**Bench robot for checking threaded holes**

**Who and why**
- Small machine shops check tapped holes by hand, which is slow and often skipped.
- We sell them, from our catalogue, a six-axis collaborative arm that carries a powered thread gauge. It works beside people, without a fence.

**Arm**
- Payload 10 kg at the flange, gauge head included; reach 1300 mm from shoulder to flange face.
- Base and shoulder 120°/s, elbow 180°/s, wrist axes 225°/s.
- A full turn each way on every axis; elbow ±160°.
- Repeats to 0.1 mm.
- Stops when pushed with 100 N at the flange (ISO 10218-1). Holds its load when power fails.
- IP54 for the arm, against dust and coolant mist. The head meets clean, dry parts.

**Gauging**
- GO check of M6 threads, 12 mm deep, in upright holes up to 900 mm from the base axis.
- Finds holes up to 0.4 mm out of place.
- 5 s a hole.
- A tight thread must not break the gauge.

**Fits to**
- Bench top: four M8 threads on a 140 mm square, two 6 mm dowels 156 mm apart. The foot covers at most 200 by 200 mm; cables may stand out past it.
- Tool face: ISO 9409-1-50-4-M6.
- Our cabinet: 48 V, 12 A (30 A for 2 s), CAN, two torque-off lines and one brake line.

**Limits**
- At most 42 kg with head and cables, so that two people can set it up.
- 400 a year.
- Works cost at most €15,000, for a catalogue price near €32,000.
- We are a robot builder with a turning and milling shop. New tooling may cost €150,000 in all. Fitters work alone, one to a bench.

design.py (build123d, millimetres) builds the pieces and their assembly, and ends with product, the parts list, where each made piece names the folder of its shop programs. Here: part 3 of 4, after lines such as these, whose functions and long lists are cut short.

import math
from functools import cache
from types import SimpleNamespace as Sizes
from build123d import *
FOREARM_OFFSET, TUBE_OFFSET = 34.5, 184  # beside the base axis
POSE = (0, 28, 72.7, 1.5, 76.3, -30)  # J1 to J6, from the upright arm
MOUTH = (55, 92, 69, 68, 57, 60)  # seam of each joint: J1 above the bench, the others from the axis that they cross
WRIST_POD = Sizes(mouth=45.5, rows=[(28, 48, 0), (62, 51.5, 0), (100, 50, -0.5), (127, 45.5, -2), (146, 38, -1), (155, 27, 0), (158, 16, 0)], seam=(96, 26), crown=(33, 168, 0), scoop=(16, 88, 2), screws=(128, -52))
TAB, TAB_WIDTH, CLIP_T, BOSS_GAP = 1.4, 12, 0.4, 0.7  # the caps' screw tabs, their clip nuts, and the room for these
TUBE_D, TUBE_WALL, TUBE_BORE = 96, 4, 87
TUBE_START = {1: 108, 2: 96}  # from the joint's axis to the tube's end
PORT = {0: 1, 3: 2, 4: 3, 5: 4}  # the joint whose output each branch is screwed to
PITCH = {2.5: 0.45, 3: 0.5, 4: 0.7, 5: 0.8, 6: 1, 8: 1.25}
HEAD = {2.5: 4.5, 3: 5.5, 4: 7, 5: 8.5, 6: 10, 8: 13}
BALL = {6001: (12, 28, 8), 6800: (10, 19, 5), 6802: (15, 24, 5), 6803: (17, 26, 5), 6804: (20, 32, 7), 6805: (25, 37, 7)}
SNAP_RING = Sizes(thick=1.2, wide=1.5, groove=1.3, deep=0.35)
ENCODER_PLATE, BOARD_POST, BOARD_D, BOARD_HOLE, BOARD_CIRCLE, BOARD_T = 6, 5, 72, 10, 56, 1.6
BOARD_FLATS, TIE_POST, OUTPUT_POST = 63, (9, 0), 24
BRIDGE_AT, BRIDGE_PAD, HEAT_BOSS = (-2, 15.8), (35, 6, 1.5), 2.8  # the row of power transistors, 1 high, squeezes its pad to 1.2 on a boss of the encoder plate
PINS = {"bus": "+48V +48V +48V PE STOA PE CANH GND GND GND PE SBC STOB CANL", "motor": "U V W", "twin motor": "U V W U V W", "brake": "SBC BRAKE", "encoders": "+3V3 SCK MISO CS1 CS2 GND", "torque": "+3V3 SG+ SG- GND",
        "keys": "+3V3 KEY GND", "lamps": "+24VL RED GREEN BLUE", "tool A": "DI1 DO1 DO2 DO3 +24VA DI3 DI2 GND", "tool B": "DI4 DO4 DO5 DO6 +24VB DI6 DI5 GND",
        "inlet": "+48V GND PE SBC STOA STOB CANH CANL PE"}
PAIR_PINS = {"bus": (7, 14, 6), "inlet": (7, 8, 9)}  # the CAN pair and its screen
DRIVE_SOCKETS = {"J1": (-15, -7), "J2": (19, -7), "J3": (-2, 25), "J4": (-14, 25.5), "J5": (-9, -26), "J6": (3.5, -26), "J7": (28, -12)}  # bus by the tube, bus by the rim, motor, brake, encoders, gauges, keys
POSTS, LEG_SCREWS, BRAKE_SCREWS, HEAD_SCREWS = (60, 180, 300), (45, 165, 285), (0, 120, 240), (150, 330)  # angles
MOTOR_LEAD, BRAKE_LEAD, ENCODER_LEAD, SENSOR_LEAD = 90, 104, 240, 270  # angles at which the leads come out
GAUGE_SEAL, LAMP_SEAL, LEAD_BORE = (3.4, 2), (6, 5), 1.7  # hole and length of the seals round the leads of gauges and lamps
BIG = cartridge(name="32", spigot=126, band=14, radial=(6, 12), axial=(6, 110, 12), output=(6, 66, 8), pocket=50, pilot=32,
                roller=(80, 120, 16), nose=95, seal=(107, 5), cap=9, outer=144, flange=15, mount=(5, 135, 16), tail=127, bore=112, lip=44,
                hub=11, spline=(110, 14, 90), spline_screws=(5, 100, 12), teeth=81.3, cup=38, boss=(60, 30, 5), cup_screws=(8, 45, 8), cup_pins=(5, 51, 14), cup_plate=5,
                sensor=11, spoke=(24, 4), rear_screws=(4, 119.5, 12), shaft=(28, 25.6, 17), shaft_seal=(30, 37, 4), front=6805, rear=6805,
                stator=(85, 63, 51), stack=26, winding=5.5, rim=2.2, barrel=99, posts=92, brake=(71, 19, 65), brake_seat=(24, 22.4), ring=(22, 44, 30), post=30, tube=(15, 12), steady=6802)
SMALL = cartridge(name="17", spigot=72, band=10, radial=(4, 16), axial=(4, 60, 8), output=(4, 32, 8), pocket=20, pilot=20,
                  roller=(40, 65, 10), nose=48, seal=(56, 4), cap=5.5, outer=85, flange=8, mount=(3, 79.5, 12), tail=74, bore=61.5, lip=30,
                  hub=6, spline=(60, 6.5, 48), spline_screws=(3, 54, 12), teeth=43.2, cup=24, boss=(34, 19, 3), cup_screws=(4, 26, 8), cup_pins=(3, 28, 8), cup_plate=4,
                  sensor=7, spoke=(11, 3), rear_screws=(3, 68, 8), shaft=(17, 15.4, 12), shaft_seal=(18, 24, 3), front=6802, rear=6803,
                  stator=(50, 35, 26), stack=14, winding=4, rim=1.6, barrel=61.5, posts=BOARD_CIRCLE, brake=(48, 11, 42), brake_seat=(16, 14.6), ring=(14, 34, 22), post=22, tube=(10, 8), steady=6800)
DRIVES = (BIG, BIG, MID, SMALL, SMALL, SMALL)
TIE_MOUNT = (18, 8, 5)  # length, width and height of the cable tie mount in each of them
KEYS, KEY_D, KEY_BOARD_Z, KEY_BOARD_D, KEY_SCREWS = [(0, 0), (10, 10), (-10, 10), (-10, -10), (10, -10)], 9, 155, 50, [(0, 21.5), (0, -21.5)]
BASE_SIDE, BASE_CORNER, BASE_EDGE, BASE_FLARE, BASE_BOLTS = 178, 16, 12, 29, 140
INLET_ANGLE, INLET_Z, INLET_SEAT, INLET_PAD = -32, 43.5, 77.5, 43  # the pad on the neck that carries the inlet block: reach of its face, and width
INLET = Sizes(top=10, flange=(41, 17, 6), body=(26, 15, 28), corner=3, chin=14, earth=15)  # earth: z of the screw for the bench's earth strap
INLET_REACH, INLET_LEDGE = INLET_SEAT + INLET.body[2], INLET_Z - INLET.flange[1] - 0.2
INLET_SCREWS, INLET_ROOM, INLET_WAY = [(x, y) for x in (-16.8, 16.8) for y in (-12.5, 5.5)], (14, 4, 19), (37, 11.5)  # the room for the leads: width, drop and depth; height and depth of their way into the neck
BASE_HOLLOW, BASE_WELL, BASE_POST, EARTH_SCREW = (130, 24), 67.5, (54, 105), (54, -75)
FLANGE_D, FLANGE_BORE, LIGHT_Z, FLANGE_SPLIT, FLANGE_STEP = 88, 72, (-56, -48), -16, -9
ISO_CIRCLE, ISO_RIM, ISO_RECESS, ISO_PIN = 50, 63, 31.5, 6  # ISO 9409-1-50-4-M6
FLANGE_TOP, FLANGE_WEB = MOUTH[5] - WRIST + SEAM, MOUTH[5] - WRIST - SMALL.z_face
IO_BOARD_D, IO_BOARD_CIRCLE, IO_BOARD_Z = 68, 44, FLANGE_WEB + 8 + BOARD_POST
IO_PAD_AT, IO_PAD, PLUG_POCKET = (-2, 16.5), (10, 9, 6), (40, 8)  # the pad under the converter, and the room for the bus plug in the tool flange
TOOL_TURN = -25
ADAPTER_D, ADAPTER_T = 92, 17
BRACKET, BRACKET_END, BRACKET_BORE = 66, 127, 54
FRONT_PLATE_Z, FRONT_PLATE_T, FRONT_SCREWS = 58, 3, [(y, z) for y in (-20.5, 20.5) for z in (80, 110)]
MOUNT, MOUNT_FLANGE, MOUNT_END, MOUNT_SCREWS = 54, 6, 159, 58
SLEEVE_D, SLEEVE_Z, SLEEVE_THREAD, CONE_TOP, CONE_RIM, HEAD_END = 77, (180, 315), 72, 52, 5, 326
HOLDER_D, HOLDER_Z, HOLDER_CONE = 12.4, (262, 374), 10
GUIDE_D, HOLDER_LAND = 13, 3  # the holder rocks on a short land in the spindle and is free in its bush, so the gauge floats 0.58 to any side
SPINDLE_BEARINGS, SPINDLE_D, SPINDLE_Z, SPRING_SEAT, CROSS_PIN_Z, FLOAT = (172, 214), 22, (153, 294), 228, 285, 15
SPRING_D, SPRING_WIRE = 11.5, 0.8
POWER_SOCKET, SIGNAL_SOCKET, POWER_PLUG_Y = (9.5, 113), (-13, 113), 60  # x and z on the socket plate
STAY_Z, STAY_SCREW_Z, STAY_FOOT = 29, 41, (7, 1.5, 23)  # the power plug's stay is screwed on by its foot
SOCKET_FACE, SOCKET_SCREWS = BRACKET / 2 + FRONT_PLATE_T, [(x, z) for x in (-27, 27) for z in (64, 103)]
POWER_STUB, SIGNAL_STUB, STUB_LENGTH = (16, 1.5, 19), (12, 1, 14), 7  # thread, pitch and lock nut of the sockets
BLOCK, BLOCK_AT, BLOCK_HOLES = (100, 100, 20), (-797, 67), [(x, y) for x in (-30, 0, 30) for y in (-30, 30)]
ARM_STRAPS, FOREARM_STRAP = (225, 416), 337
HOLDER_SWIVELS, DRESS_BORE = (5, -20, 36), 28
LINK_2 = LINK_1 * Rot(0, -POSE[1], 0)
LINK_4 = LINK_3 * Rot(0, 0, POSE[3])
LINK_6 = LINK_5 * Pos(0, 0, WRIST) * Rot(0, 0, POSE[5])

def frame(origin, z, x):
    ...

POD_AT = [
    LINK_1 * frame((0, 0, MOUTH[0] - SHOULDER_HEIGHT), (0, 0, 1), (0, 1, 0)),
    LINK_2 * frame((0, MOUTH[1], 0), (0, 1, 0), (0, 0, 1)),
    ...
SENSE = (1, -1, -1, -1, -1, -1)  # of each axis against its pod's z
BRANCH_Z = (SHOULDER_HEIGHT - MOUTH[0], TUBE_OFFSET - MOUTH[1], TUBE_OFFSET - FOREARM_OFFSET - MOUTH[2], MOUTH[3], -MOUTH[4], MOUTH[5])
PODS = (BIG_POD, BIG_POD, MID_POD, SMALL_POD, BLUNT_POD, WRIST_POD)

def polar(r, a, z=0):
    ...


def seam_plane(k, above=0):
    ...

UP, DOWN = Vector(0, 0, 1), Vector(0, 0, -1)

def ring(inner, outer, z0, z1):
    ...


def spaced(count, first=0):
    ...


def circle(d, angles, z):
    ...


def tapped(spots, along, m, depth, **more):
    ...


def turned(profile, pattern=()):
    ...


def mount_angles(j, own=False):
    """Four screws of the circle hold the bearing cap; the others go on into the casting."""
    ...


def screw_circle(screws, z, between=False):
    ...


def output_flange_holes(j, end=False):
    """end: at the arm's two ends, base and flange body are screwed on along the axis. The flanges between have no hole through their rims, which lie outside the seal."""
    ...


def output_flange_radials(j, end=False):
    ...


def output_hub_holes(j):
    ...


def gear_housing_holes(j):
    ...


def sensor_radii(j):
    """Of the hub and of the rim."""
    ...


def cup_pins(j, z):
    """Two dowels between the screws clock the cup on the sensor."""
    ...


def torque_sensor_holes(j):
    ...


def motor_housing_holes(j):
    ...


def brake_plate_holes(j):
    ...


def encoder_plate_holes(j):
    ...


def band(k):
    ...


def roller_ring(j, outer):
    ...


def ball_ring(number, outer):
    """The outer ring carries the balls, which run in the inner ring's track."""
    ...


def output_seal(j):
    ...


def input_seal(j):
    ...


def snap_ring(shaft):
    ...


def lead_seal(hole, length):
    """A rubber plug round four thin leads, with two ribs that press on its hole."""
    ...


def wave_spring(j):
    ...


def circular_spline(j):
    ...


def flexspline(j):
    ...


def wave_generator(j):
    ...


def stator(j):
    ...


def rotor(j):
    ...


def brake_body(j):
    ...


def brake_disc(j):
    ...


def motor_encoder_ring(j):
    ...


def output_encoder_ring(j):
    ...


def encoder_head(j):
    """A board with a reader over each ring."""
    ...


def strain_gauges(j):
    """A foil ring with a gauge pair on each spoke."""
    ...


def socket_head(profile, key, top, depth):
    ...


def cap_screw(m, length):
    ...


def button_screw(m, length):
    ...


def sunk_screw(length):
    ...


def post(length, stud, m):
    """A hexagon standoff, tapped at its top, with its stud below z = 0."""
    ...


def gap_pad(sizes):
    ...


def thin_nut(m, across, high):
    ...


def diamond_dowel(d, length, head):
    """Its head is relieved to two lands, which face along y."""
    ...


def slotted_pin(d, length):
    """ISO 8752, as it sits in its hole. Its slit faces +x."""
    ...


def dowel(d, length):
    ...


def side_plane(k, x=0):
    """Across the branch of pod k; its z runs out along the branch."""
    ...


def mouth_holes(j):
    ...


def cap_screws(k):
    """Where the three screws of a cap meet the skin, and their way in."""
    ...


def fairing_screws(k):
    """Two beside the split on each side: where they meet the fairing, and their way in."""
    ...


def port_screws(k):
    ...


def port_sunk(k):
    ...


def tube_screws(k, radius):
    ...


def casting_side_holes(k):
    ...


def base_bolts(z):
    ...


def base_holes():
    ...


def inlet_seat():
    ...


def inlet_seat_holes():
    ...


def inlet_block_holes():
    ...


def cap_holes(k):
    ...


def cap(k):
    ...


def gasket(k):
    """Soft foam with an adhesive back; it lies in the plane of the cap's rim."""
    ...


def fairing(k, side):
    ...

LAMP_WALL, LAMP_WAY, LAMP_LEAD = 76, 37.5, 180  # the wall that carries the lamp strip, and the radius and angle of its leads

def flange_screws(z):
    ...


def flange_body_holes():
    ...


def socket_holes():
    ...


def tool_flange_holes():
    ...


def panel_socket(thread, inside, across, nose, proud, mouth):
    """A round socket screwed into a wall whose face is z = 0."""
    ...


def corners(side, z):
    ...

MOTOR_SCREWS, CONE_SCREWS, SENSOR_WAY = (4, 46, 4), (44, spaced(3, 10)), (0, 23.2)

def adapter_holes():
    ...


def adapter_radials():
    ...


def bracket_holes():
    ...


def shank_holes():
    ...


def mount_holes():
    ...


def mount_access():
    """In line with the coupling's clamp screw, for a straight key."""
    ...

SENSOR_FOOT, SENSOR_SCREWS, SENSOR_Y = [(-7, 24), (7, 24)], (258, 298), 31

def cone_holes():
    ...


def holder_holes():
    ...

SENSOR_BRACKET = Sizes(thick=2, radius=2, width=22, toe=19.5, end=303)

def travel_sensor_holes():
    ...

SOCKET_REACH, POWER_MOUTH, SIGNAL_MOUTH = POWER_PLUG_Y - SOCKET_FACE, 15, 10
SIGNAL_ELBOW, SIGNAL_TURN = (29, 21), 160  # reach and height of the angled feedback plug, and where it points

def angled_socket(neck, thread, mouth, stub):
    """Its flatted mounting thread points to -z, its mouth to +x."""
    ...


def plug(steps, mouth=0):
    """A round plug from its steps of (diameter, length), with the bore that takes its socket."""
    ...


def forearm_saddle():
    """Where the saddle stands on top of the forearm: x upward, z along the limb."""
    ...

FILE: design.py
def make_crossed_roller_bearing_outer_ring_17():
    return roller_ring(SMALL, True)


def make_crossed_roller_bearing_inner_ring_17():
    return roller_ring(SMALL, False)


def make_circular_spline_17():
    return circular_spline(SMALL)


def make_flexspline_17():
    return flexspline(SMALL)


def make_wave_generator_17():
    return wave_generator(SMALL)


def make_motor_stator_17():
    return stator(SMALL)


def make_motor_rotor_17():
    return rotor(SMALL)


def make_brake_body_17():
    return brake_body(SMALL)


def make_brake_disc_17():
    return brake_disc(SMALL)


def make_motor_encoder_ring_17():
    return motor_encoder_ring(SMALL)


def make_output_encoder_ring_17():
    return output_encoder_ring(SMALL)


def make_encoder_reader_17():
    return encoder_head(SMALL)


def make_strain_gauge_bridge_17():
    return strain_gauges(SMALL)


def make_output_seal_17():
    return output_seal(SMALL)


def make_input_seal_17():
    return input_seal(SMALL)


def make_wave_washer_17():
    return wave_spring(SMALL)


def make_joint_band_25():
    return band(2)


def make_joint_band_17():
    return band(3)


def make_wrist_band():
    return band(4)


def make_flange_socket():
    return panel_socket(10, 6, 12, 11, 3, 8)


def socket_cap(top):
    return turned([(0, 1), (8, 1), (8, 3), (11, 3), (11, top, 0.6), (0, top)])


def make_socket_cap():
    return socket_cap(11)


def make_metal_socket_cap():
    return socket_cap(6)


def make_large_cap_gasket():
    return gasket(0)


def make_large_cap():
    return cap(0)


def make_medium_cap_gasket():
    return gasket(2)


def make_medium_cap():
    return cap(2)


def make_small_cap_gasket():
    return gasket(3)


def make_small_cap():
    return cap(3)


def make_forearm_cap_gasket():
    return gasket(4)


def make_forearm_cap():
    return cap(4)


def make_wrist_cap_gasket():
    return gasket(5)


def make_wrist_cap():
    return cap(5)


def make_lower_fairing_left():
    return fairing(1, 1)


def make_lower_fairing_right():
    return fairing(1, -1)


def make_upper_fairing_left():
    return fairing(2, 1)


def make_upper_fairing_right():
    return fairing(2, -1)


def make_spindle_motor_shaft():
    return turned([(0, BRACKET_END - 57), (8, BRACKET_END - 57), (8, BRACKET_END + 25, 0.5), (0, BRACKET_END + 25)])


def make_guide_bush():
    return turned(ring(GUIDE_D, 18, SLEEVE_Z[1], HEAD_END - 1))


def make_float_spring():
    return turned(ring(SPRING_D - 2 * SPRING_WIRE, SPRING_D, 0, HOLDER_Z[0] - SPRING_SEAT))


def make_power_socket():
    return angled_socket(20, 17, POWER_MOUTH, POWER_STUB)


def make_feedback_socket():
    return angled_socket(15, 12, SIGNAL_MOUTH, SIGNAL_STUB)


def make_power_plug():
    return plug([(20.5, 10), (18, 2), (19.5, 19)], 17)


def make_power_plug_boot():
    return plug([(21, 35), (15, 11)])


# ---------------------------------------------------------------- copies, joins and order
PLACES, JOINS, PIECES, FASTENERS = {}, [], {}, {}
LINKS = ("base", "shoulder", "upper arm", "elbow", "forearm", "wrist", "flange")
BODIES = {link: [] for link in LINKS}
HOUSED_IN, TURNS = (1, 2, 2, 3, 4, 5), (0, 1, 3, 4, 5, 6)  # the link that holds each cartridge, and the link on its output
HOUSINGS = ("Shoulder housing", "Lower arm housing", "Upper arm housing", "Elbow housing", "Forearm", "Wrist housing")
CAPS = ("Large cap", "Large cap", "Medium cap", "Small cap", "Forearm cap", "Wrist cap")
BANDS = {1: "Joint band 32", 2: "Joint band 25", 3: "Joint band 17", 4: "Wrist band"}
TUBE_AT = LINK_2 * Pos(0, TUBE_OFFSET, 0)
TOOL = LINK_6 * Rot(0, 0, TOOL_TURN)
BASE_CLIP_AT = frame(polar(*BASE_POST, BASE_HOLLOW[1] - 7), DOWN, polar(1, BASE_POST[1] + 90))
IO_BOARD_AT = LINK_6 * Pos(0, 0, IO_BOARD_Z)
WHITE, WHITE_PLASTIC, ANODISED = "#f1f1ee paint", "#f1f1ee plastic", "anodised aluminium"


def point(place, *p):
    return [round(v, 3) for v in (place * Pos(Vector(*p))).position]


def way(place, *v):
    return [round(c, 6) for c in (place * Pos(Vector(*v))).position - place.position]


def facing(at, z, x=None):
    return Plane(at, x_dir=x, z_dir=z).location


def copy(name, place, body):
    PLACES.setdefault(name, []).append(place)
    BODIES.setdefault(body, []).append(f"{name}-{len(PLACES[name])}")
    return BODIES[body][-1]


def placed(name, shape=None):
    shape = shape or FASTENERS[name]()
    return [place * shape for place in PLACES[name]]


def put(copies, place, towards, travel):
    return {"put": [copies] if isinstance(copies, str) else copies, "from": way(place, towards), "travel": travel}


def aside(name, steps, place, towards, travel):
    return [{"group": name, "steps": steps}, put("@" + name, place, towards, travel)]


def join(how, first, *others):
    JOINS.extend([first, other, how] for other in others)


def threads_of(pattern):
    return [{"male": False, "d": h.d, "pitch": h.tap, "from": h.at, "to": h.at + h.along * h.depth} for h in pattern if h.tap]


def made(name, material, finish, pattern=(), threads=(), **more):
    threads = [*threads, *threads_of(pattern)]
    PIECES[name] = {"folder": name.lower().replace(" ", "_"), "material": material, "finish": finish, **({"threads": threads} if threads else {}), **more}
    return name

def bought(name, sold_as, material, finish, grams, **more):
    PIECES[name] = {"bought": sold_as, "material": material, "finish": finish, "grams": grams, **more}
    return name


def thread(male, d, pitch, z0, z1):
    return {"male": male, "d": d, "pitch": pitch, "from": [0, 0, z0], "to": [0, 0, z1]}


def standard(name, sold_as, shape, **more):
    PIECES[name], FASTENERS[name] = {"bought": sold_as, **more}, shape
    return name


def screw(m, length):
    return standard(f"Screw M{m}x{length}, thread lock", f"ISO4762 M{m}x{length}", lambda: cap_screw(m, length), finish="zinc steel")


def button(m, length):
    return standard(f"Button screw M{m}x{length}, thread lock", f"ISO7380 M{m}x{length}", lambda: button_screw(m, length), finish="zinc steel")


def cover_screw(length):
    return standard(f"Cover screw M3x{length}, nylon patch", f"ISO10642 M3x{length}", lambda: sunk_screw(length), finish="blackened steel")


def lock_nut(d, pitch, across):
    return standard(f"Lock nut M{d}", f"gland lock nut M{d} x {pitch}", lambda: thin_nut(d, across, 3), material="brass", finish="nickel", grams=round(0.0075 * across ** 2, 1), threads=[thread(False, d, pitch, 0, 3)])


def pin(d, length):
    return standard(f"Pin {d}x{length}", f"ISO2338 {d}x{length}", lambda: dowel(d, length))


def spring_pin(d, length):
    return standard(f"Pin {d}x{length}", f"slotted spring pin ISO 8752 {d} x {length}, heavy duty", lambda: slotted_pin(d, length), material="spring steel", finish="blackened steel", grams=round(0.0037 * d * d * length, 1))


def diamond_pin(d, length, head):
    return standard(f"Diamond pin {d}x{length}", f"hardened diamond locating pin {d} x {length}, press-fit shank r6", lambda: diamond_dowel(d, length, head), material="tool steel", finish="ground steel", grams=round(0.0055 * d * d * length, 1))


def standoff(length, stud, m=3):
    return standard(f"Standoff {length} with stud {stud}", f"hexagon standoff M{m} x {length}, stud {stud} with thread lock", lambda: post(length, stud, m), material="steel", finish="zinc steel", grams=round(m * m * (0.019 * length + 0.006 * stud), 1),
                    threads=[thread(True, m, PITCH[m], 0, -stud), thread(False, m, PITCH[m], length, max(0.5, length - 8))])


def fasten(name, place, body, spots, towards, travel=40):
    """One step that sets a fastener on each spot."""
    return put([copy(name, place * facing(p, towards), body) for p in spots], place, towards, travel)


def fasten_round(name, place, body, spots, depth):
    """A step for each fastener that comes its own way."""
    return [fasten(name, place, body, [at + along * depth], -along) for at, along in spots]


def cooled(sizes, place, body, sink):
    """A soft insulating pad, drawn as sold, leads the heat of a board's power stage into the metal under it."""
    name = standard(f"Thermal pad {sizes[0]}", "self-adhesive silicone thermal pad {} x {} x {}, 6 W/mK".format(*sizes), lambda: gap_pad(sizes), material="silicone", finish="#8fa3c4 rubber", grams=round(0.002 * math.prod(sizes), 1))
    pad = copy(name, place, body)
    join("glue", pad, sink)
    return put(pad, place, UP, 40)


def sealed_lead(sizes, place, body, wall):
    name = standard(f"Lead seal {sizes[0]}", f"ribbed silicone wire grommet for a {sizes[0]} hole, bore {LEAD_BORE}, filled with sealant", lambda: lead_seal(*sizes), material="silicone", finish="black rubber", grams=0.1)
    seal = copy(name, place, body)
    join("press", seal, wall)
    return seal


def with_tie_post(board, place, body):
    """The bus is tied to a post beside the board's middle hole."""
    steps = [{"put": [board]}, fasten(standoff(10, 4), place, body, [(*TIE_POST, BOARD_T)], UP), fasten(standard("Thin nut, thread lock", "ISO4035 M3", lambda: thin_nut(3, HEAD[3], 1.5)), place, body, [(*TIE_POST, 0)], DOWN)]
    return aside(board.lower(), steps, place, UP, 40)


def bearing(number, place, inner_body, outer_body):
    """Sealed on both sides and greased for life."""
    return [copy(standard(f"Bearing {number} {side} ring", f"BEARING {number}", lambda outer=side == "outer": ball_ring(number, outer)), place, body) for side, body in (("inner", inner_body), ("outer", outer_body))]


# As sold. gear: ratio, highest average and peak N m, grams; motor: N m and A rms without end, grams; brake: N m, grams; roller bearing: kN, grams
# The windings suit the 48 V rail: at the joints' top speeds (3220, 4830 and 3790 rpm) they induce 36, 37 and 32 V, peak between lines.
RATINGS = {"32": Sizes(gear=(160, 281, 484, 450, 115, 300), motor=(2.6, 20, 500, 215), brake=(3.2, 370, 45), roller=(42.1, 402, 298)),
           "25": Sizes(gear=(160, 140, 229, 185, 55, 160), motor=(1.25, 14, 270, 112), brake=(1.3, 165, 20), roller=(24.3, 178, 132)),
           "17": Sizes(gear=(100, 39, 54, 68, 27, 52), motor=(0.42, 4.2, 112, 49), brake=(0.6, 105, 15), roller=(10.6, 93, 67))}
EFFICIENCY, PEAK_AMPS = 0.75, {"32": 25, "25": 18.2, "17": 7.2}  # of the gear sets; where the drive boards limit the motors
# Cap, mount, output, spline, cup, rear, legs. All are of class 12.9: the cup's screws alone hold 620, 275 and 87 N m by friction, more than the brakes.
SCREW_LENGTHS = {"32": (16, 30, 25, 20, 20, 25, 45), "25": (12, 25, 20, 16, 16, 20, 40), "17": (10, 16, 16, 10, 14, 20, 40)}
UNITS = []  # the copies of each cartridge that the product names


def drive_rating(j):
    """What motor and gear set give at the joint, and the motor's current then. With the cup held, the ratio is one more than the set's."""
    (ratio, average, most, *_), (torque, amps, *_) = RATINGS[j.name].gear, RATINGS[j.name].motor
    an_amp = torque / amps * (ratio + 1) * EFFICIENCY
    rated = min(average, int(amps * an_amp))
    return Sizes(ratio=ratio + 1, rated=rated, peak=min(most, int(PEAK_AMPS[j.name] * an_amp)), amps=round(rated / an_amp, 1))


def build_cartridge(k):
    """The steps that build the cartridge of joint k. The faces round the gear's grease, its seat in the casting and the output flange's in the next link get liquid gasket."""
    j, at, n, end = DRIVES[k], POD_AT[k], DRIVES[k].name, k not in PORT.values()
    still, out, spin, r = LINKS[HOUSED_IN[k]], LINKS[TURNS[k]], f"rotor {k + 1}", RATINGS[n]
    turned_at = at * Rot(0, 0, SENSE[k] * POSE[k] * (1 if TURNS[k] > HOUSED_IN[k] else -1))
    short, _, long_output, long_spline, long_cup, long_rear, long_leg = SCREW_LENGTHS[n]
    gear = "strain wave reducer, {}large bore cup component set {}, {} to 1, {} N m average, {} N m peak".format("high torque " * (j is not SMALL), n, *r.gear)
    motor = f"frameless torque motor {j.stator[0]} x {j.stack}, bore {j.stator[2]}, {r.motor[0]} N m at {r.motor[1]} A rms, 48 V"
    brake = f"thin spring-applied brake {r.brake[0]} N m, 48 V, {j.brake[0]} x {j.brake[1]}"
    roller = "crossed roller bearing, bore {}, outside {}, width {}, {} kN".format(*j.roller, r.roller[0])
    encoder, e = f"dual magnetic encoder {j.ring[1]}, absolute 19 bit, two rings and reader", j.ring[1]
    u = Sizes(
        flange=copy(made(f"End output flange {n}" if end else f"Output flange {n}", "aluminium 7075-T6", ANODISED, output_flange_holes(j, end) + output_flange_radials(j, end)), turned_at, out),
        hub=copy(made(f"Output hub {n}", "steel C45", "blackened steel", output_hub_holes(j)), turned_at, out),
        cap=copy(made(f"Bearing cap {n}", "aluminium 7075-T6", ANODISED), at, still),
        shim=copy(made(f"Bearing shim {n}", "stainless steel 304", "stainless steel"), at * Pos(0, 0, j.z_shoulder), still),
        case=copy(made(f"Gear housing {n}", "aluminium 6061-T6", ANODISED, gear_housing_holes(j)), at, still),
        sensor=copy(made(f"Torque sensor {n}", "aluminium 7075-T6", "aluminium", torque_sensor_holes(j)), at, still),
        cup_plate=copy(made(f"Cup plate {n}", "steel C45", "blackened steel"), at, still),
        barrel=copy(made(f"Motor housing {n}", "aluminium 6061-T6", "aluminium", motor_housing_holes(j)), at, still),
        shaft=copy(made(f"Rotor shaft {n}", "alloy steel 42CrMo4", "bright steel"), at, spin),
        plate=copy(made(f"Brake plate {n}", "aluminium 6061-T6", "aluminium", brake_plate_holes(j)), at, still),
        back=copy(made(f"Encoder plate {n}", "aluminium 6061-T6", "aluminium", encoder_plate_holes(j)), at, still),
        tube=copy(made(f"Cable tube {n}", "aluminium 6061-T6", ANODISED), at, out),
        outer=copy(bought(f"Crossed roller bearing outer ring {n}", roller, "bearing steel", "ground steel", r.roller[1]), at, still),
        inner=copy(bought(f"Crossed roller bearing inner ring {n}", roller, "bearing steel", "ground steel", r.roller[2]), at, out),
        spline=copy(bought(f"Circular spline {n}", gear, "cast iron", "grey steel", r.gear[3]), turned_at, out),
        cup=copy(bought(f"Flexspline {n}", gear, "alloy steel", "bright steel", r.gear[4]), at, still),
        wave=copy(bought(f"Wave generator {n}", gear, "bearing steel", "bright steel", r.gear[5]), at, spin),
        stator=copy(bought(f"Motor stator {n}", motor, "laminated steel and potted copper", "copper", r.motor[2]), at, still),
        rotor=copy(bought(f"Motor rotor {n}", motor, "steel ring with neodymium magnets", "nickel", r.motor[3]), at, spin),
        brake=copy(bought(f"Brake body {n}", brake, "steel", "zinc steel", r.brake[1]), at, still),
        disc=copy(bought(f"Brake disc {n}", brake, "steel", "dark grey steel", r.brake[2]), at, spin),
        fast_ring=copy(bought(f"Motor encoder ring {n}", encoder, "steel", "blackened steel", e // 2), at, spin),
        slow_ring=copy(bought(f"Output encoder ring {n}", encoder, "steel", "blackened steel", e // 4), at, out),
        head=copy(bought(f"Encoder reader {n}", encoder, "glass epoxy", "green plastic", 6), at, still),
        gauges=copy(bought(f"Strain gauge bridge {n}", f"foil strain gauge bridge 1 kohm on a ring of {j.boss[0] + 4}", "polyimide", "#c98a2b plastic", 1), at, still),
        seal=copy(bought(f"Output seal {n}", "slim rotary shaft seal {} x {} x {}, NBR".format(j.nose, *j.seal), "rubber NBR", "black rubber", j.nose // 12), at, still),
        shaft_seal=copy(bought(f"Input seal {n}", "slim rotary shaft seal {} x {} x {}, NBR".format(*j.shaft_seal), "rubber NBR", "black rubber", 2), at, still),
        spring=copy(bought(f"Wave washer {n}", f"wave washer for preloading bearing {j.front}", "spring steel", "blackened steel", 1), at, out),
        board=copy(made("Shoulder drive board" if j is BIG else "Drive board", "FR4", "green"), at * Pos(0, 0, j.z_board), still))
    u.grommet = sealed_lead(GAUGE_SEAL, at * Pos(polar(j.rear_screws[1] / 2, SENSOR_LEAD, j.z_motor + 4)), still, u.barrel)
    UNITS.append(u)
    front, rear, steady = bearing(j.front, at * Pos(0, 0, j.z_front), spin, out), bearing(j.rear, at * Pos(0, 0, j.z_rear), spin, still), bearing(j.steady, at * Pos(0, 0, j.z_steady), out, still)
    size, _, long = j.cup_pins
    pins = [copy(diamond_pin(size, long, long - j.sensor + 2), at * facing(p, UP, (p.X, p.Y, 0)), still) for p in cup_pins(j, j.z_motor - 1.5 - long)]
    journal = BALL[j.rear][0]
    clip = copy(standard(f"Snap ring {journal}", f"external snap ring SW {journal} x {SNAP_RING.thick}", lambda: snap_ring(journal), material="spring steel", finish="blackened steel", grams=round(0.045 * journal, 1), flexible=True),
                at * Pos(0, 0, j.z_brake - 1), spin)
    join("press", u.cap, u.seal)
    join("press", u.barrel, u.shaft_seal)
    join("press", u.sensor, *pins)
    join("press", u.shaft, front[0], rear[0])
    join("press", u.plate, rear[1])
    join("glue", u.back, steady[1])  # retaining compound for 150 C
    join("snap", clip, u.shaft)
    join("glue", u.shaft, u.rotor, u.wave, u.fast_ring)  # retaining compound; on the wave generator it fills the play of the flats
    join("glue", u.tube, u.flange, u.slow_ring)
    join("glue", u.barrel, u.stator)
    join("glue", u.sensor, u.gauges)
    before, behind = lambda copies: put(copies, at, DOWN, 70), lambda copies: put(copies, at, UP, 70)
    screws = lambda m, length, spots, towards: fasten(screw(m, length), at, still, spots, towards, 50)
    # The pilot centres the cup; the two diamond pins bear only along their circle.
    sensor = [{"put": [u.sensor]}, before(pins), behind(u.gauges), before(u.cup), before(u.cup_plate), screws(j.cup_screws[0], long_cup, screw_circle(j.cup_screws, j.z_sensor - j.boss[2] - j.cup_plate), DOWN)]
    # Both of the rotor's bearings are pressed on in the open, with the shaft's other end on an anvil.
    # The gauges' lead is drawn through the housing's open hole as the sensor goes on; its grommet is slid down it from outside.
    motor_unit = [{"put": [u.barrel]}, behind(u.shaft_seal), behind(u.stator), *aside(f"rotor {k + 1}", [{"put": [u.shaft]}, put(u.rotor, at, DOWN, 120)], at, UP, 130),
                  behind(u.plate), screws(3, 10, circle(j.posts, BRAKE_SCREWS, j.z_brake), UP), behind(rear), behind(clip),
                  behind([u.brake, u.disc]), screws(3, 8, circle(j.brake[2], BRAKE_SCREWS, j.z_brake + 3), UP),
                  *aside(f"torque sensor {k + 1}", sensor, at, DOWN, 70), behind(u.grommet), before(u.wave), before(front), behind(u.fast_ring)]
    return [
        {"put": [u.case]}, before(u.shim), before([u.outer, u.inner]), behind(u.hub),
        *aside(f"bearing cap {k + 1}", [{"put": [u.cap]}, behind(u.seal)], at, DOWN, 30),
        screws(j.mount[0], short, circle(j.mount[1], mount_angles(j, True), j.z_cap + j.mount[0]), DOWN),
        before(u.flange), fasten(screw(j.output[0], long_output), turned_at, out, screw_circle(j.output, j.z_roller - 2 * j.output[0]), DOWN),
        behind(u.spring), behind(u.spline), fasten(screw(j.spline_screws[0], long_spline), turned_at, out, screw_circle(j.spline_screws, j.z_spline + j.spline[1]), UP),
        *aside(f"motor {k + 1}", motor_unit, at, UP, 60), screws(j.rear_screws[0], long_rear, screw_circle(j.rear_screws, j.z_motor + 6, True), UP),
        put(u.tube, at, UP, 200), behind(u.slow_ring),
        *aside(f"encoder {k + 1}", [{"put": [u.back]}, before(steady), before(u.head), screws(3, 6, circle(j.ring[1] + 8, HEAD_SCREWS, j.z_encoder - BOARD_T), DOWN)], at, UP, 50),
        screws(3, long_leg, circle(j.posts, LEG_SCREWS, j.z_back), UP), fasten(standoff(BOARD_POST, 6), at, still, circle(BOARD_CIRCLE, POSTS, j.z_back), UP),
        cooled(BRIDGE_PAD, at * Pos(*BRIDGE_AT, j.z_back + HEAT_BOSS), still, u.back),
        *with_tie_post(u.board, at * Pos(0, 0, j.z_board), still), screws(3, 5, circle(BOARD_CIRCLE, POSTS, j.z_board + BOARD_T), UP)]


def pod_casting(k):
    return copy(made(HOUSINGS[k], "aluminium A356", WHITE, mouth_holes(DRIVES[k]) + casting_side_holes(k)), POD_AT[k], LINKS[HOUSED_IN[k]])


def fit_cartridge(k):
    """It is screwed in through its casting's mouth."""
    j, at, link = DRIVES[k], POD_AT[k], LINKS[HOUSED_IN[k]]
    return [*aside(f"joint {k + 1}", build_cartridge(k), at, DOWN, 230),
            fasten(screw(j.mount[0], SCREW_LENGTHS[j.name][1]), at, link, circle(j.mount[1], mount_angles(j), j.z_cap + j.mount[0]), DOWN)]


def build_pod(k):
    return [{"put": [pod_casting(k)]}, *fit_cartridge(k)]


def tie_port(k):
    """Radial screws tie the branch of pod k to its neighbour's output flange, and a band hides them."""
    near, link = DRIVES[PORT[k]], LINKS[HOUSED_IN[k]]
    m = near.radial[0]
    rubber = copy(made(BANDS[PORT[k]], "silicone", "#f1f1ee rubber"), POD_AT[PORT[k]], link)
    join("press", rubber, HOUSINGS[k] + "-1")  # it holds by its stretch
    return [*fasten_round(screw(m, {4: 10, 5: 12, 6: 16}[m]), POD_AT[k], link, port_screws(k), port_sunk(k)), {"put": [rubber], "in_place": "opened"}]


def close_pod(k):
    at, link = POD_AT[k], LINKS[HOUSED_IN[k]]
    foam = copy(made(CAPS[k] + " gasket", "foam", "#c9c9c6 rubber"), at * seam_plane(k).location, link)
    lid = copy(made(CAPS[k], "PC-ABS", WHITE_PLASTIC), at, link)
    clip = bought("Clip nut", "U clip nut M3 for panels to 1.6", "spring steel", "blackened steel", 0.6, flexible=True, threads=threads_of(tapped([(-TAB - 0.1, 0, 0)], (-1, 0, 0), 3, 3)))
    clips = [copy(clip, at * facing(h.at, UP, -h.along), link) for h in cap_holes(k)]
    steps = [{"put": [lid]}, put(clips, at, DOWN, 40)]
    join("glue", foam, HOUSINGS[k] + "-1")
    join("clamp", lid, *clips)
    if PODS[k] is WRIST_POD:
        tapping = standard("Tapping screw", "TAPPING 2.2x6.5", lambda: turned([(0, -6.5), (2.2, -6.5), (2.2, 0), (4, 0), (4, 1.6, 0.5), (0, 1.6)]))
        mat = copy(made("Key mat", "silicone", "#c9c9c6 rubber"), at, link)
        join("clamp", mat, lid)  # by the button board's two screws
        steps += [put(mat, at, DOWN, 120), put(copy(made("Button board", "FR4", "green"), at * Pos(0, 0, KEY_BOARD_Z), link), at, DOWN, 120),
                  fasten(tapping, at, link, [(x, y, KEY_BOARD_Z) for x, y in KEY_SCREWS], DOWN)]
    return [put(foam, at, UP, 140), *aside(f"cap {k + 1}", steps, at, UP, 140), *fasten_round(cover_screw(12), at, link, cap_screws(k), 0.44)]


def close_fairing(k):
    name, at = ("Lower fairing", "Upper fairing")[k - 1], POD_AT[k]
    halves = [put(copy(made(f"{name} {hand}", "PC-ABS", WHITE_PLASTIC), at, "upper arm"), at, (0, side, 0), 100) for hand, side in (("left", 1), ("right", -1))]
    return [*halves, *fasten_round(cover_screw(8), at, "upper arm", fairing_screws(k), 0.14)]


def build_base():
    floor, seat = Location(), inlet_seat().location
    inlet = seat * Pos(0, 0, INLET.body[2])
    base = copy(made("Base", "aluminium A356", "#9a9a98 paint", base_holes() + inlet_seat_holes()), floor, "base")
    block = copy(made("Inlet block", "aluminium 6061-T6", "#8a8b8c paint", inlet_block_holes()), seat, "base")
    socket = copy(bought("Base socket", "circular hybrid connector M17, 9 pins (3 power, 6 signal), panel socket with leads, 60 V, 14 A", "brass", "nickel", 20, threads=[thread(True, 16, 1.5, 0, -6), thread(True, 17, 1, 3, 11)]), inlet, "base")
    main_plug = copy(bought("Base plug", "circular hybrid cable plug M17, 9 pins (3 power, 6 signal), straight, 60 V, 14 A", "brass", "nickel", 50, threads=[thread(False, 17, 1, 0, 8)]), inlet * Pos(0, 0, 3), "base")
    # The bolts go 14 deep into the bench, and are drawn down to its top
    bolt = standard("Bench bolt", "the bench's M8 socket head bolt, drawn down to the bench top", lambda: cap_screw(8, BASE_EDGE - 1), material="steel", finish="zinc steel",
                    threads=[thread(True, 8, PITCH[8], 0, 1 - BASE_EDGE)], hosted=True)
    bolts = [{"put": [copy(bolt, Pos(p), "base")], "path": [[0, 0, 36], [round(p.X / 2), round(p.Y / 2), 0]]} for p in base_bolts(BASE_EDGE - 1)]
    return [{"put": [base]}, *aside("shoulder", build_pod(0), floor, UP, 40), fasten(screw(6, 25), floor, "base", screw_circle(BIG.axial, BASE_HOLLOW[1] + 3), DOWN),
            fasten(standoff(8, 6, 4), floor, "base", [polar(*BASE_POST, BASE_HOLLOW[1] + 1)], DOWN),
            put(block, seat, UP, 30), fasten(screw(3, 12), seat, "base", [(x, y, INLET.flange[2]) for x, y in INLET_SCREWS], UP), put(socket, inlet, UP, 30), fasten(button(4, 8), floor, "base", [polar(*EARTH_SCREW, BASE_HOLLOW[1])], DOWN),
            put(copy(bought("Cable clip", "nylon loop clamp for a 5.5 mm bundle, M4 hole", "PA6", "black plastic", 0.3), BASE_CLIP_AT, "base"), floor, DOWN, 30), fasten(button(4, 8), BASE_CLIP_AT, "base", [(0, 0, 2)], UP),
            *fasten_round(button(4, 6), seat, "base", [(h.at, h.along) for h in inlet_block_holes()[-1:]], 0), *bolts, put(main_plug, inlet, UP, 30)]


def build_arm():
    tube = copy(made("Arm tube", "aluminium 6061-T6", ANODISED), TUBE_AT, "upper arm")
    join("glue", tube, HOUSINGS[1] + "-1", HOUSINGS[2] + "-1")  # the spigots are bonded as well as screwed
    ends = lambda k: fasten_round(button(6, 12), POD_AT[k], "upper arm", tube_screws(k, TUBE_D / 2), 0)
    upper_arm = [{"put": [pod_casting(1)]}, put(tube, TUBE_AT, UP, 50), *ends(1), put(pod_casting(2), TUBE_AT, UP, 50), *ends(2)]
    for k in TUBE_START:  # the bus is laid and tied through the empty pods, before the cartridges go in
        mount = copy(bought("Tie mount", "cable tie mount {} x {} x {}, for bonding".format(*TIE_MOUNT), "ABS", "white plastic", 0.6), POD_AT[k] * side_plane(k, TUBE_START[k] + 2).location, "upper arm")
        join("glue", mount, HOUSINGS[k] + "-1")
        upper_arm.append({"put": [mount], "path": [way(POD_AT[k], 0, 0, -15), way(POD_AT[k], -TUBE_START[k], 0, 0), way(POD_AT[k], 0, 0, 90)]})
    upper_arm += [*fit_cartridge(1), *fit_cartridge(2)]
    return [*aside("upper arm", upper_arm, POD_AT[1], UP, 40), *tie_port(0), *aside("elbow", build_pod(3), POD_AT[2], DOWN, 40), *tie_port(3),
            fasten(standoff(45, 5), LINK_4, "forearm", [(0, -OUTPUT_POST, MOUTH[3] - SMALL.z_face)], UP),
            *aside("forearm", build_pod(4), POD_AT[3], DOWN, 40), *tie_port(4), *aside("wrist", build_pod(5), POD_AT[4], DOWN, 40), *tie_port(5)]


def build_flange():
    at, link = LINK_6, "flange"
    body = copy(made("Flange body", "aluminium 6061-T6", ANODISED, flange_body_holes() + socket_holes()), at, link)
    lamps = copy(bought("Lamp strip", "flexible RGB LED strip, silicone coated, 5 wide, 24 V, 2 W", "polyimide", "white plastic", 3), at, link)
    light = copy(made("Light ring", "acrylic", "#f3c4f0 plastic"), at, link)
    trim = copy(made("Trim ring", "aluminium 6061-T6", ANODISED), at, link)
    join("glue", body, lamps, light, trim)
    grommet = sealed_lead(LAMP_SEAL, at * Pos(polar(LAMP_WAY, LAMP_LEAD, FLANGE_WEB + 2)), link, body)
    steps, sockets = [{"put": [body]}, *(put(piece, at, DOWN, 20) for piece in (lamps, grommet, light, trim))], []
    caps = (bought("Socket cap", "protective cap for an M8 socket", "TPE", "black plastic", 1), bought("Metal socket cap", "metal blanking cap for an M8 socket", "brass", "nickel", 3))
    for h, kind in zip(socket_holes(), caps):
        wall = at * facing(h.at, -h.along, UP.cross(h.along))
        socket = copy(bought("Flange socket", "circular connector M8 A, 8 pins, panel, front mount, 30 V, 1.5 A", "brass", "nickel", 4, threads=[thread(True, 10, 0.75, 0, -6)]), wall, link)
        dust_cap = copy(kind, wall, link)
        join("press", dust_cap, socket)
        sockets += [put(socket, wall, UP, 20), put(dust_cap, wall, UP, 20)]
    return [*aside("flange", steps, at, UP, 30), fasten(screw(4, 12), at, link, screw_circle(SMALL.axial, FLANGE_WEB + 4), UP),
            fasten(standoff(BOARD_POST, 6), at, link, circle(IO_BOARD_CIRCLE, BRAKE_SCREWS, FLANGE_WEB + 8), UP), cooled(IO_PAD, IO_BOARD_AT * Pos(*IO_PAD_AT, -BOARD_POST), link, body),
            *with_tie_post(copy(made("Flange board", "FR4", "green"), IO_BOARD_AT, link), IO_BOARD_AT, link), fasten(screw(3, 5), at, link, circle(IO_BOARD_CIRCLE, BRAKE_SCREWS, IO_BOARD_Z + BOARD_T), UP),
            *sockets, put(copy(made("Tool flange", "aluminium 7075-T6", ANODISED, tool_flange_holes()), at, link), at, UP, 30), fasten(screw(3, 10), at, link, flange_screws(FLANGE_STEP - 3), UP)]


POWER_SOCKET_AT = TOOL * facing((POWER_SOCKET[0], SOCKET_FACE, POWER_SOCKET[1]), (0, 1, 0), DOWN)
POWER_PLUG_AT = TOOL * facing((POWER_SOCKET[0], POWER_PLUG_Y, POWER_SOCKET[1] - POWER_MOUTH), DOWN)
SIGNAL_SOCKET_AT = TOOL * facing((SIGNAL_SOCKET[0], SOCKET_FACE, SIGNAL_SOCKET[1]), (0, 1, 0), DOWN)
SIGNAL_PLUG_AT = TOOL * facing((SIGNAL_SOCKET[0], POWER_PLUG_Y, SIGNAL_SOCKET[1] - SIGNAL_MOUTH), DOWN, polar(1, SIGNAL_TURN))


def build_head():
    at, link, side = TOOL, "flange", Vector(1, 0, 0)
    before, behind = lambda copies: put(copies, at, DOWN, 150), lambda copies: put(copies, at, UP, 150)
    servo, fine = "AC servo motor 40 mm, 100 W, 0.32 N m, 48 V, with encoder", lambda male, z0, z1: thread(male, SLEEVE_THREAD, 1, z0, z1)
    top, bottom = SLEEVE_Z  # both ends of the sleeve get weak thread lock
    motor = copy(bought("Spindle motor", servo, "aluminium", "aluminium", 420), at, link)
    shaft = copy(bought("Spindle motor shaft", servo, "steel", "bright steel", 32), at, "spindle")
    coupling = copy(bought("Spindle coupling", "Oldham coupling 20 x 23, clamp hub 8 and double D bore 8 x 7, 1.5 N m", "aluminium", "aluminium", 16), at, "spindle")
    mount = copy(made("Motor mount", "aluminium 6061-T6", "#16161a paint", mount_holes() + mount_access()), at, link)
    cone = copy(made("Cone cap", "aluminium 6061-T6", "aluminium", cone_holes(), [fine(True, top + 2, top + 9)]), at, link)
    sleeve = copy(made("Head sleeve", "aluminium 6061-T6", "#0c0c0d paint", threads=[fine(False, top, top + 12), fine(False, bottom, bottom - 12)]), at, link)
    lid = copy(made("Lower cap", "aluminium 6061-T6", "aluminium", threads=[fine(True, bottom - 2, bottom - 9)]), at, link)
    bush = copy(bought("Guide bush", "sintered bronze bush 13 x 18 x 10", "sintered bronze", "bronze", 8), at, link)
    spindle = copy(made("Spindle", "alloy steel 42CrMo4", "bright steel"), at, "spindle")
    clip = copy(bought("Circlip", "external circlip DIN 471 12 x 1", "spring steel", "blackened steel", 0.5, flexible=True), at, "spindle")
    spring = copy(made("Float spring", "spring steel", "bright steel"), at * Pos(0, 0, SPRING_SEAT), "spindle")
    holder = copy(made("Gauge holder", "alloy steel 42CrMo4", "bright steel", holder_holes()), at, "gauge")
    follower = copy(made("Follower ring", "steel C45", "blackened steel"), at, "gauge")
    cross_pin = copy(spring_pin(4, 32), at * facing((-16, 0, CROSS_PIN_Z), side, DOWN), "gauge")  # its slit keeps off the slot's flanks
    gauge = copy(bought("Thread gauge", "GO thread gauge M6-6H to ISO 1502, hardened and ground, stem 4, with certificate", "tool steel", "ground steel", 7), at, "gauge")
    upper, lower = (bearing(6001, at * Pos(0, 0, z), "spindle", link) for z in SPINDLE_BEARINGS)
    angle = copy(made("Sensor bracket", "stainless steel 304", "stainless steel"), at, link)
    sensor = copy(bought("Travel sensor", "inductive linear position sensor, 25 mm, 24 V, 0 to 10 V", "plastic", "yellow plastic", 20, threads=threads_of(travel_sensor_holes())), at, link)
    bracket = copy(made("Motor bracket", "aluminium 6061-T6", "#57534b paint", bracket_holes() + shank_holes()), at, link)
    plate = copy(made("Front plate", "aluminium 5052-H32", "#454139 paint"), at * facing((BRACKET / 2, 0, 0), side, (0, 1, 0)), link)
    side_plate_at = at * facing((0, SOCKET_FACE, 0), (0, -1, 0), side)
    socket_threads = lambda stub, d, mouth: [thread(True, *stub[:2], 0, -STUB_LENGTH), {"male": True, "d": d, "pitch": 1, "from": [mouth, 0, SOCKET_REACH], "to": [mouth + 8, 0, SOCKET_REACH]}]
    power = copy(bought("Power socket", "circular power connector M17, 4 pins, angled panel socket with leads, 9 A", "zinc", "nickel", 70, threads=socket_threads(POWER_STUB, 17, POWER_MOUTH)), POWER_SOCKET_AT, link)
    signal = copy(bought("Feedback socket", "angled bulkhead receptacle M12, 8 poles, with leads, 30 V, 2 A", "zinc", "nickel", 35, threads=socket_threads(SIGNAL_STUB, 12, SIGNAL_MOUTH)), SIGNAL_SOCKET_AT, link)
    sockets = [{"put": [copy(made("Socket plate", "aluminium 5052-H32", "#454139 paint"), side_plate_at, link)]}]
    for socket, place, stub in ((power, POWER_SOCKET_AT, POWER_STUB), (signal, SIGNAL_SOCKET_AT, SIGNAL_STUB)):
        sockets += [put(socket, place, UP, 30), fasten(lock_nut(*stub), place, link, [(0, 0, -FRONT_PLATE_T)], DOWN)]
    power_plug = [copy(bought("Power plug", "circular power cable plug M17, 4 pins, overmoulded", "zinc", "nickel", 35, threads=[thread(False, 17, 1, 0, 8)]), POWER_PLUG_AT, link),
                  copy(bought("Power plug boot", "circular power cable plug M17, 4 pins, overmoulded", "TPU", "black plastic", 12), POWER_PLUG_AT * Pos(0, 0, 31), link)]
    signal_plug = copy(bought("Feedback plug", "angled cable end M12, 8 poles, overmoulded", "brass", "nickel", 18, threads=[thread(False, 12, 1, 0, 8)]), SIGNAL_PLUG_AT, link)
    stay = copy(bought("Plug stay", "screw-on stand-off with a releasable cable tie, 4.8 wide", "PA6", "black plastic", 1), at, link)
    adapter, dowel_pin = copy(made("Tool adapter", "aluminium 6061-T6", "aluminium", adapter_holes()), LINK_6, link), copy(pin(ISO_PIN, 10), LINK_6 * Pos(ISO_CIRCLE / 2, 0, -5), link)
    join("press", spindle, upper[0], lower[0])
    join("press", cross_pin, holder, follower)
    join("press", lid, bush)
    join("press", adapter, dowel_pin)
    join("snap", clip, spindle)
    join("tie", stay, power_plug[1])
    join("clamp", coupling, shaft)
    grub = lambda m, length: standard(f"Set screw M{m}x{length}, thread lock", f"ISO4026 M{m}x{length}", lambda: socket_head([(0, -length), (m, -length, 0.4), (m, 0), (0, 0)], m / 2, 0, 2))
    head = [{"put": [cone]}, *aside("spindle", [{"put": [spindle]}, before(lower), behind(spring), behind(holder), behind(follower), put(cross_pin, at, side, 40)], at, UP, 90),
            before(upper), before(clip), before(coupling), before(mount), fasten(screw(4, 25), at, link, circle(*CONE_SCREWS, top - 4), UP),
            before([motor, shaft]), fasten(screw(4, 12), at, link, screw_circle(MOTOR_SCREWS, BRACKET_END - 5, True), DOWN), *(fasten(button(6, 8), at, link, [h.at + h.along * h.bore[1]], -h.along) for h in mount_access()),
            behind(angle), fasten(screw(3, 8), at, link, [(x, y, top + 9 + SENSOR_BRACKET.thick) for x, y in SENSOR_FOOT], UP),
            put(sensor, at, side, 40), fasten(button(3, 8), at, link, [(0, SENSOR_Y + SENSOR_BRACKET.thick, z) for z in SENSOR_SCREWS], Vector(0, 1, 0)),
            put(sleeve, at, UP, 220), *aside("lower cap", [{"put": [lid]}, before(bush)], at, UP, 90),
            behind(gauge), fasten(grub(3, 5), at, "gauge", [holder_holes()[1].at], -side)]
    return [*aside("adapter", [{"put": [adapter]}, before(dowel_pin)], at, UP, 30), fasten(screw(6, 16), LINK_6, link, circle(ISO_CIRCLE, spaced(4, 45), ADAPTER_T - 10), UP),
            put(bracket, at, UP, 30), *(fasten(screw(6, 25), LINK_6, link, [h.at + h.along * h.bore[1]], -h.along) for h in adapter_radials()),
            *aside("gauge head", head, at, UP, 110), *({"put": [copy(screw(4, 12), at * Pos(p), link)], "path": [way(at, 0, 0, 14), way(at, p.X, p.Y, 0)]} for p in corners(MOUNT_SCREWS, BRACKET_END + MOUNT_FLANGE)),
            *aside("sockets", sockets, at, (0, 1, 0), 30), fasten(button(4, 8), at, link, [(x, SOCKET_FACE, z) for x, z in SOCKET_SCREWS], Vector(0, 1, 0)),
            put(plate, at, side, 20), fasten(button(4, 8), at, link, [(BRACKET / 2 + FRONT_PLATE_T, y, z) for y, z in FRONT_SCREWS], side),
            put(power_plug, POWER_PLUG_AT, UP, 15), put(signal_plug, SIGNAL_PLUG_AT, UP, 20), {"put": [stay], "in_place": "tied"},
            fasten(button(3, 8), at, link, [(POWER_SOCKET[0], BRACKET / 2 + STAY_FOOT[1], STAY_SCREW_Z)], Vector(0, 1, 0))]


SADDLES_AT = [*(TUBE_AT * Pos(TUBE_D / 2, 0, z) for z in ARM_STRAPS), POD_AT[4] * forearm_saddle()]

def build_dress():
    straps = [*(copy(bought("Arm strap", "hook-and-loop strap 16 x 400", "fabric", "black fabric", 10), TUBE_AT * Pos(0, 0, z), "upper arm") for z in ARM_STRAPS),
              copy(bought("Forearm strap", "hook-and-loop strap 16 x 250", "fabric", "black fabric", 6), POD_AT[4], "forearm")]
    steps = []
    for at, swivel, webbing, limb, link in zip(SADDLES_AT, HOLDER_SWIVELS, straps, ("Arm tube-1", "Arm tube-1", "Forearm-1"), ("upper arm", "upper arm", "forearm")):
        holder = [copy(bought(name, "dress pack holder for a 30 mm sleeve, strap-on", "PA6", "black plastic", grams), place, link) for name, grams, place in (("Sleeve saddle", 9, at), ("Sleeve holder", 20, at * Rot(swivel, 0, 0)))]
        join("tie", webbing, limb, holder[0])  # drawn tight and closed by its hooks
        steps += [put(holder, at, (1, 0, 0), 30), {"put": [webbing], "in_place": "tied"}]
    block = copy(bought("Workpiece", "steel block with tapped M6 holes", "steel", "grey steel", 1500, prop=True), Pos(BLOCK_AT), "base")
    return [*steps, put(block, Location(), (0, -1, 0), 150)]


def build():
    return [*build_base(), *build_arm(), *build_flange(), *[step for k in range(6) for step in close_pod(k)], *close_fairing(1), *close_fairing(2), *build_head(), *build_dress()]


# ---------------------------------------------------------------- wiring
# Supply rails
#   48 V, 12 A (30 A for 2 s): control cabinet, with its 12 A electronic breaker and, on the arm's side of that, its brake chopper; base plug; then board to board from J1 to J6 and the flange,
# on three wires and three 5 A contacts a pole, so that the breaker guards every link. A twisted CAN pair runs beside it
#   STOA, 48 V, 0.2 A; STOB, 48 V, 3 mA; SBC, 48 V, 1.3 A: each from its own output of the cabinet's two-channel safety unit, behind a 2 A fuse. The boards read all three back, and a line that stays live at a stop bars the restart.
#     STOA alone feeds the boards' 12 V for the gates, STOB alone opens the buffer in the gates' signals, SBC alone feeds the brake coils.
#     The pendant's stop button gives a category 1 stop: the drives slow the arm down, SBC opens after 0.3 s and the brakes close within 40 ms, then STOA and STOB open, each enough to stop the bridges.
#     If all three lines break at once, the boards keep their torque for 80 ms, which outlasts the brakes' closing.
#   PE: from the base socket to the earth screw in the base, and on two wires to a plated screw hole of every board, which bonds that joint and its casting.
#   3.3 V, 0.1 A: on each drive board behind a 1 A fuse, for logic, encoders and gauges.
#   24 V, 2 A (3 A peak): on the flange board behind a 3 A fuse, for the light ring, through a 0.25 A fuse, and, each through its own 1.1 A resettable fuse, the two tool sockets.
# Each joint's drive board: motor on J3 (three-phase bridge), brake on J4 (low-side switch), both encoders on J5 (SPI),
#   torque bridge on J6 (instrumentation amplifier); the wrist's board reads the five keys on J7.
# Gauge head: its servo amplifier stands in the bench's cabinet; the black cable carries the phases, the grey one the encoder and the travel sensor.
#   Their sleeve is clamped at the cabinet and slides in three rings: J1, J4 and J6 draw what they wind on from a loop that hangs behind the bench.
COLOURS = {"bus": "red red red green-yellow orange screen yellow black black black green-yellow violet grey green", "inlet": "red black green-yellow violet orange grey yellow green screen",
           "motor": "red white black", "twin motor": "red white black red white black",
           "brake": "red blue", "encoders": "red white yellow green blue black", "torque": "red green white black", "keys": "red white black",
           "lamps": "black red green blue", "tool A": "white brown green yellow grey pink blue red", "tool B": "white brown green yellow grey pink blue red"}
BUS_AMPS, MOTOR_WIRE = (12, 12, 10, 8, 6, 4, 1.7), {"32": 16, "25": 16, "17": 22}
LINE_AMPS = {"STOA": 0.2, "STOB": 0.01, "SBC": 1.3, "PE": 0, "CANH": 0.05, "CANL": 0.05}
SCREENED_LINKS, SPLICES = 4, {"+48V": "plus", "GND": "minus", "PE": "fork"}
# Free lengths from hold to hold
FREE = {"twin motor 32": [110], "brake 32": [75], "encoders 32": [75], "torque 32": [26, 40, 93], "motor 25": [95], "brake 25": [65], "encoders 25": [60], "torque 25": [19, 29, 80],
        "motor 17": [85], "brake 17": [60], "encoders 17": [50], "torque 17": [14, 22, 72], "lamps": [14, 37], "keys": [86],
        "base lead": [18, 26, 20, 45, 50], "bus 1": [60, 295, 44], "bus 2": [90, 315, 44], "bus 3": [85, 145, 426, 135, 80], "bus 4": [44, 255, 80], "bus 5": [38, 200, 520, 80], "bus 6": [38, 230, 80], "bus 7": [38, 180, 31],
        "tool A": [34], "tool B": [34], "spindle phases": [66], "spindle encoder": [66], "sensor link": [62], "travel sensor": [61, 169], "robot cable": [65], "dress": [3550, 174, 258]}


def harness(name, ends, runs, holds=None, **more):
    """Each ... in a run stands for the next of its free lengths."""
    lengths = iter(FREE.get(name, ()))
    cut = lambda run: {**run, "via": cut(run["via"])} if isinstance(run, dict) else [next(lengths, 0) if item is ... else item for item in run]
    return {"name": name, "ends": ends, "holds": holds or {}, "runs": [cut(run) for run in runs], **more}


def pin_to_pin(kind, sizes, amps):
    """Wires from end a to end b; the last size and current hold for the remaining pins."""
    nth = lambda values, n: values[min(n, len(values) - 1)]
    return [[net, f"a.{n + 1}", f"b.{n + 1}", f"AWG{nth(sizes, n)} PTFE {colour}", nth(amps, n)] for n, (net, colour) in enumerate(zip(PINS[kind].split(), COLOURS[kind].split()))]


def wire_end(on, by, place, at, out, **more):
    return {"on": on, "by": by, "at": point(place, at), "out": way(place, out), **more}


def nearest(kind, spot):
    """The copy of this kind that stands closest to a spot."""
    return min(((p.position - Vector(spot)).length, f"{name}-{n}") for name in PLACES if name.startswith(kind) for n, p in enumerate(PLACES[name], 1))[1]


def tie(post, place, at, along):
    """post: a copy, or a kind of piece."""
    return {"tie": post if "-" in post else nearest(post, point(place, at)), "at": point(place, at), "along": way(place, along)}


def led(place, *spots):
    return [point(place, p) for p in spots]


def joint_leads(k):
    """Motor, brake, encoders and gauges come with their leads, which pass the flats of the drive board. The large motors have two leads and two contacts a phase."""
    j, at, u = DRIVES[k], POD_AT[k], UNITS[k]
    rim, top, flat = j.barrel / 2 + 3, j.z_board + BOARD_T, BOARD_FLATS / 2 + 2.5
    coil, magnet, way_out = j.z_stack + j.stack + 3, j.z_brake + j.brake[1] - 4, j.rear_screws[1] / 2
    leads = (("twin motor" if j is BIG else "motor", u.stator, "J3", polar(j.stator[0] / 2 - j.rim - 0.5, MOTOR_LEAD, coil), [polar(rim, MOTOR_LEAD, coil + 7), polar(rim, MOTOR_LEAD, j.z_back)], 22 if j is SMALL else 26, MOTOR_WIRE[j.name], drive_rating(j).amps / (2 if j is BIG else 1)),
             ("brake", u.brake, "J4", polar(j.brake[0] / 2, BRAKE_LEAD, magnet), [polar(rim, BRAKE_LEAD, j.z_encoder), polar(rim, BRAKE_LEAD, j.z_back)], 12, 26, 0.2),
             ("encoders", u.head, "J5", polar(j.ring[1] / 2 + 4.5, ENCODER_LEAD, j.z_encoder - 3), [polar(rim, ENCODER_LEAD + 5, j.z_encoder + 1), polar(rim, ENCODER_LEAD + 10, j.z_back)], 12, 28, 0.03),
             ("torque", u.gauges, "J6", polar(sensor_radii(j)[0] + 4, SENSOR_LEAD, j.z_motor + 0.6), [polar(way_out - 3, SENSOR_LEAD, j.z_motor + 1.3), polar(way_out, SENSOR_LEAD, j.z_motor + 5),
                                                                                                   polar(rim, SENSOR_LEAD, j.z_plate), polar(rim, SENSOR_LEAD, j.z_back)], 12, 30, 0.01))
    steps = (u.stator, u.brake, f"@encoder {k + 1}", u.gauges)  # each lead goes in with its unit, before anything shuts its way
    for (kind, unit, ref, start, spots, high, size, amps), step in zip(leads, steps):
        x, y = DRIVE_SOCKETS[ref]
        edge = math.copysign(flat, y)
        ends = {"a": wire_end(unit, "lead", at, start, Vector(start.X, start.Y).normalized()), "b": {"board": u.board, "ref": ref, "after": "@" + u.board.lower()}}
        run = ["a", ..., *led(at, *spots, (0.8 * x, edge, top + high - 7), (x, (edge + y) / 2, top + high)), "b"]
        holds = {}
        if kind == "torque":
            holds["tape"], ends["b"]["fitted_in_place"] = {"by": "tape", "on": u.barrel, "at": point(at, polar(rim - 1.8, SENSOR_LEAD, j.z_plate - 6)), "along": way(at, UP), "after": u.grommet}, True
            holds["seal"] = {"by": u.grommet, "at": run[3], "along": way(at, UP), "after": u.grommet}
            run[3:5] = ["seal", ..., "tape", ...]
        yield {**harness(f"{kind} {j.name}", ends, [run], holds, after=step, wires=pin_to_pin(kind, [size], [amps])), "name": f"J{k + 1} {kind}"}


def by_tube(k):
    """From the drive board's inner socket over its tie post, and down the cable tube: end, way to the hold, hold, way on."""
    j, at = DRIVES[k], POD_AT[k]
    top = j.z_board + BOARD_T
    return ({"board": UNITS[k].board, "ref": "J1", "fitted_in_place": True, "keyed": "both bus sockets are wired alike"}, led(at, (-6, -3, top + 25)),
            tie("Standoff 10", at, (TIE_POST[0] - 5.8, 0, top + 7), UP), led(at, (0, 0, j.z_back - 4), (0, 0, j.z_face + 10)))


def by_rim(k):
    """From the drive board's outer socket to a leg of the encoder plate, and down beside the motor to the branch."""
    j, at = DRIVES[k], POD_AT[k]
    top, rim, low = j.z_board + BOARD_T, j.barrel / 2 + 3.3, max(BRANCH_Z[k], j.z_motor + 13)
    return ({"board": UNITS[k].board, "ref": "J2", "keyed": "both bus sockets are wired alike"}, led(at, (24, 4, top + 24), polar(max(rim, 39.5), 58 if j is SMALL else 45, top)),
            tie(UNITS[k].back, at, polar(rim, POSTS[0] + (4 if j is SMALL else -10), j.z_encoder - 2.5), UP), led(at, polar(rim + 2, 42, j.z_plate - 6), polar(rim + 5, 15, low + 7), polar(j.tail / 2 + 6, 0, low)))


def pin_table(kind):
    return {pin: line for pin, line in enumerate(zip(PINS[kind].split(), COLOURS[kind].split()), 1)}


def screened_pair(start="bus"):
    """The CAN pair from end a to a bus plug. Its served screen is earthed at both ends."""
    lines = pin_table("bus")
    return {"kind": "2x0.05 PTFE screened twisted pair, robot cable", "d": 1.6, "from": "a", "to": "b",
            "cores": [[lines[b][0], str(a), str(b), lines[b][1], LINE_AMPS[lines[b][0]]] for a, b in zip(PAIR_PINS[start], PAIR_PINS["bus"])]}


def bus_wires(n):
    """Fine-stranded, for torsion. The last link leaves out the three stop lines, which the flange doesn't use.
    The wrist's short tubes twist more than a screen bears: there the CAN wires are only twisted together, on a lay of 15, which gives 120 ohm."""
    lines, (high, low, screen) = pin_table("bus"), PAIR_PINS["bus"]
    left_out = (high, low, screen) if n < SCREENED_LINKS else (screen,)
    size = lambda pin, net: "AWG26 flex PTFE twisted pair" if pin in (high, low) else f"AWG{24 if LINE_AMPS.get(net) else 20 if n < 3 else 22} flex PTFE"
    return [[net, f"a.{pin}", f"b.{pin}", f"{size(pin, net)} {colour}", LINE_AMPS.get(net, round(BUS_AMPS[n] / 3, 1))]
            for pin, (net, colour) in lines.items() if pin not in left_out and (n < 6 or net not in ("STOA", "STOB", "SBC"))]


BASE_PAIR_AT = Rot(0, 0, 25) * Pos(42, 0, 18)


def base_lead():
    """From the base socket to the earth screw, and to the plug pair at which the shoulder parts from the base.
    Each of the socket's contacts has one lead; three staggered, sleeved crimp splices part the heavy ones into the wires of the bus."""
    floor, inlet = Location(), lambda r, z: polar(r, INLET_ANGLE, z)
    earth = polar(*EARTH_SCREW, BASE_HOLLOW[1] + 1)
    earth_screw = nearest("Button screw M4", earth)
    ends = {"a": wire_end("Base socket-1", "lead", floor, inlet(INLET_REACH - 6, INLET_Z), inlet(-1, 0)),
            "b": wire_end("Base-1", "Micro-Fit 2x7", BASE_PAIR_AT, (0, 0, 0), (0, -1, 0), row=way(BASE_PAIR_AT, 1, 0, 0), mates="bus 1.a", fitted_in_place=True),
            "earth": wire_end(earth_screw, "ring M4", floor, earth, polar(-1, EARTH_SCREW[1]), row=way(floor, DOWN), after=earth_screw)}
    for name, (at, along) in zip(SPLICES.values(), (((INLET_SEAT + 5, INLET_Z - 3), (1, 0)), ((BASE_WELL, 24), (0, 1)), ((56, 11), (1, 0)))):
        ends[name] = {"by": "splice", "at": point(floor, inlet(*at)), "along": way(floor, inlet(*along))}
    runs = [["a", ..., "plus", ..., "minus", ..., "fork", ..., "b"], ["fork", ..., "earth"]]
    socket = {net: (f"a.{pin}", colour) for pin, (net, colour) in pin_table("inlet").items() if pin not in PAIR_PINS["inlet"]}
    heavy = [[net, socket[net][0], f"{name}.1", f"AWG16 PTFE {socket[net][1]}", LINE_AMPS.get(net, BUS_AMPS[0])] for net, name in SPLICES.items()]
    onward = [[net, f"{SPLICES[net]}.1" if net in SPLICES else socket[net][0], *rest] for net, _, *rest in bus_wires(0)]
    return harness("base lead", ends, runs, after="Base socket-1", wires=[*heavy, *onward, ["PE", "fork.1", "earth.1", "AWG16 PTFE green-yellow"]], cables=[screened_pair("inlet")])
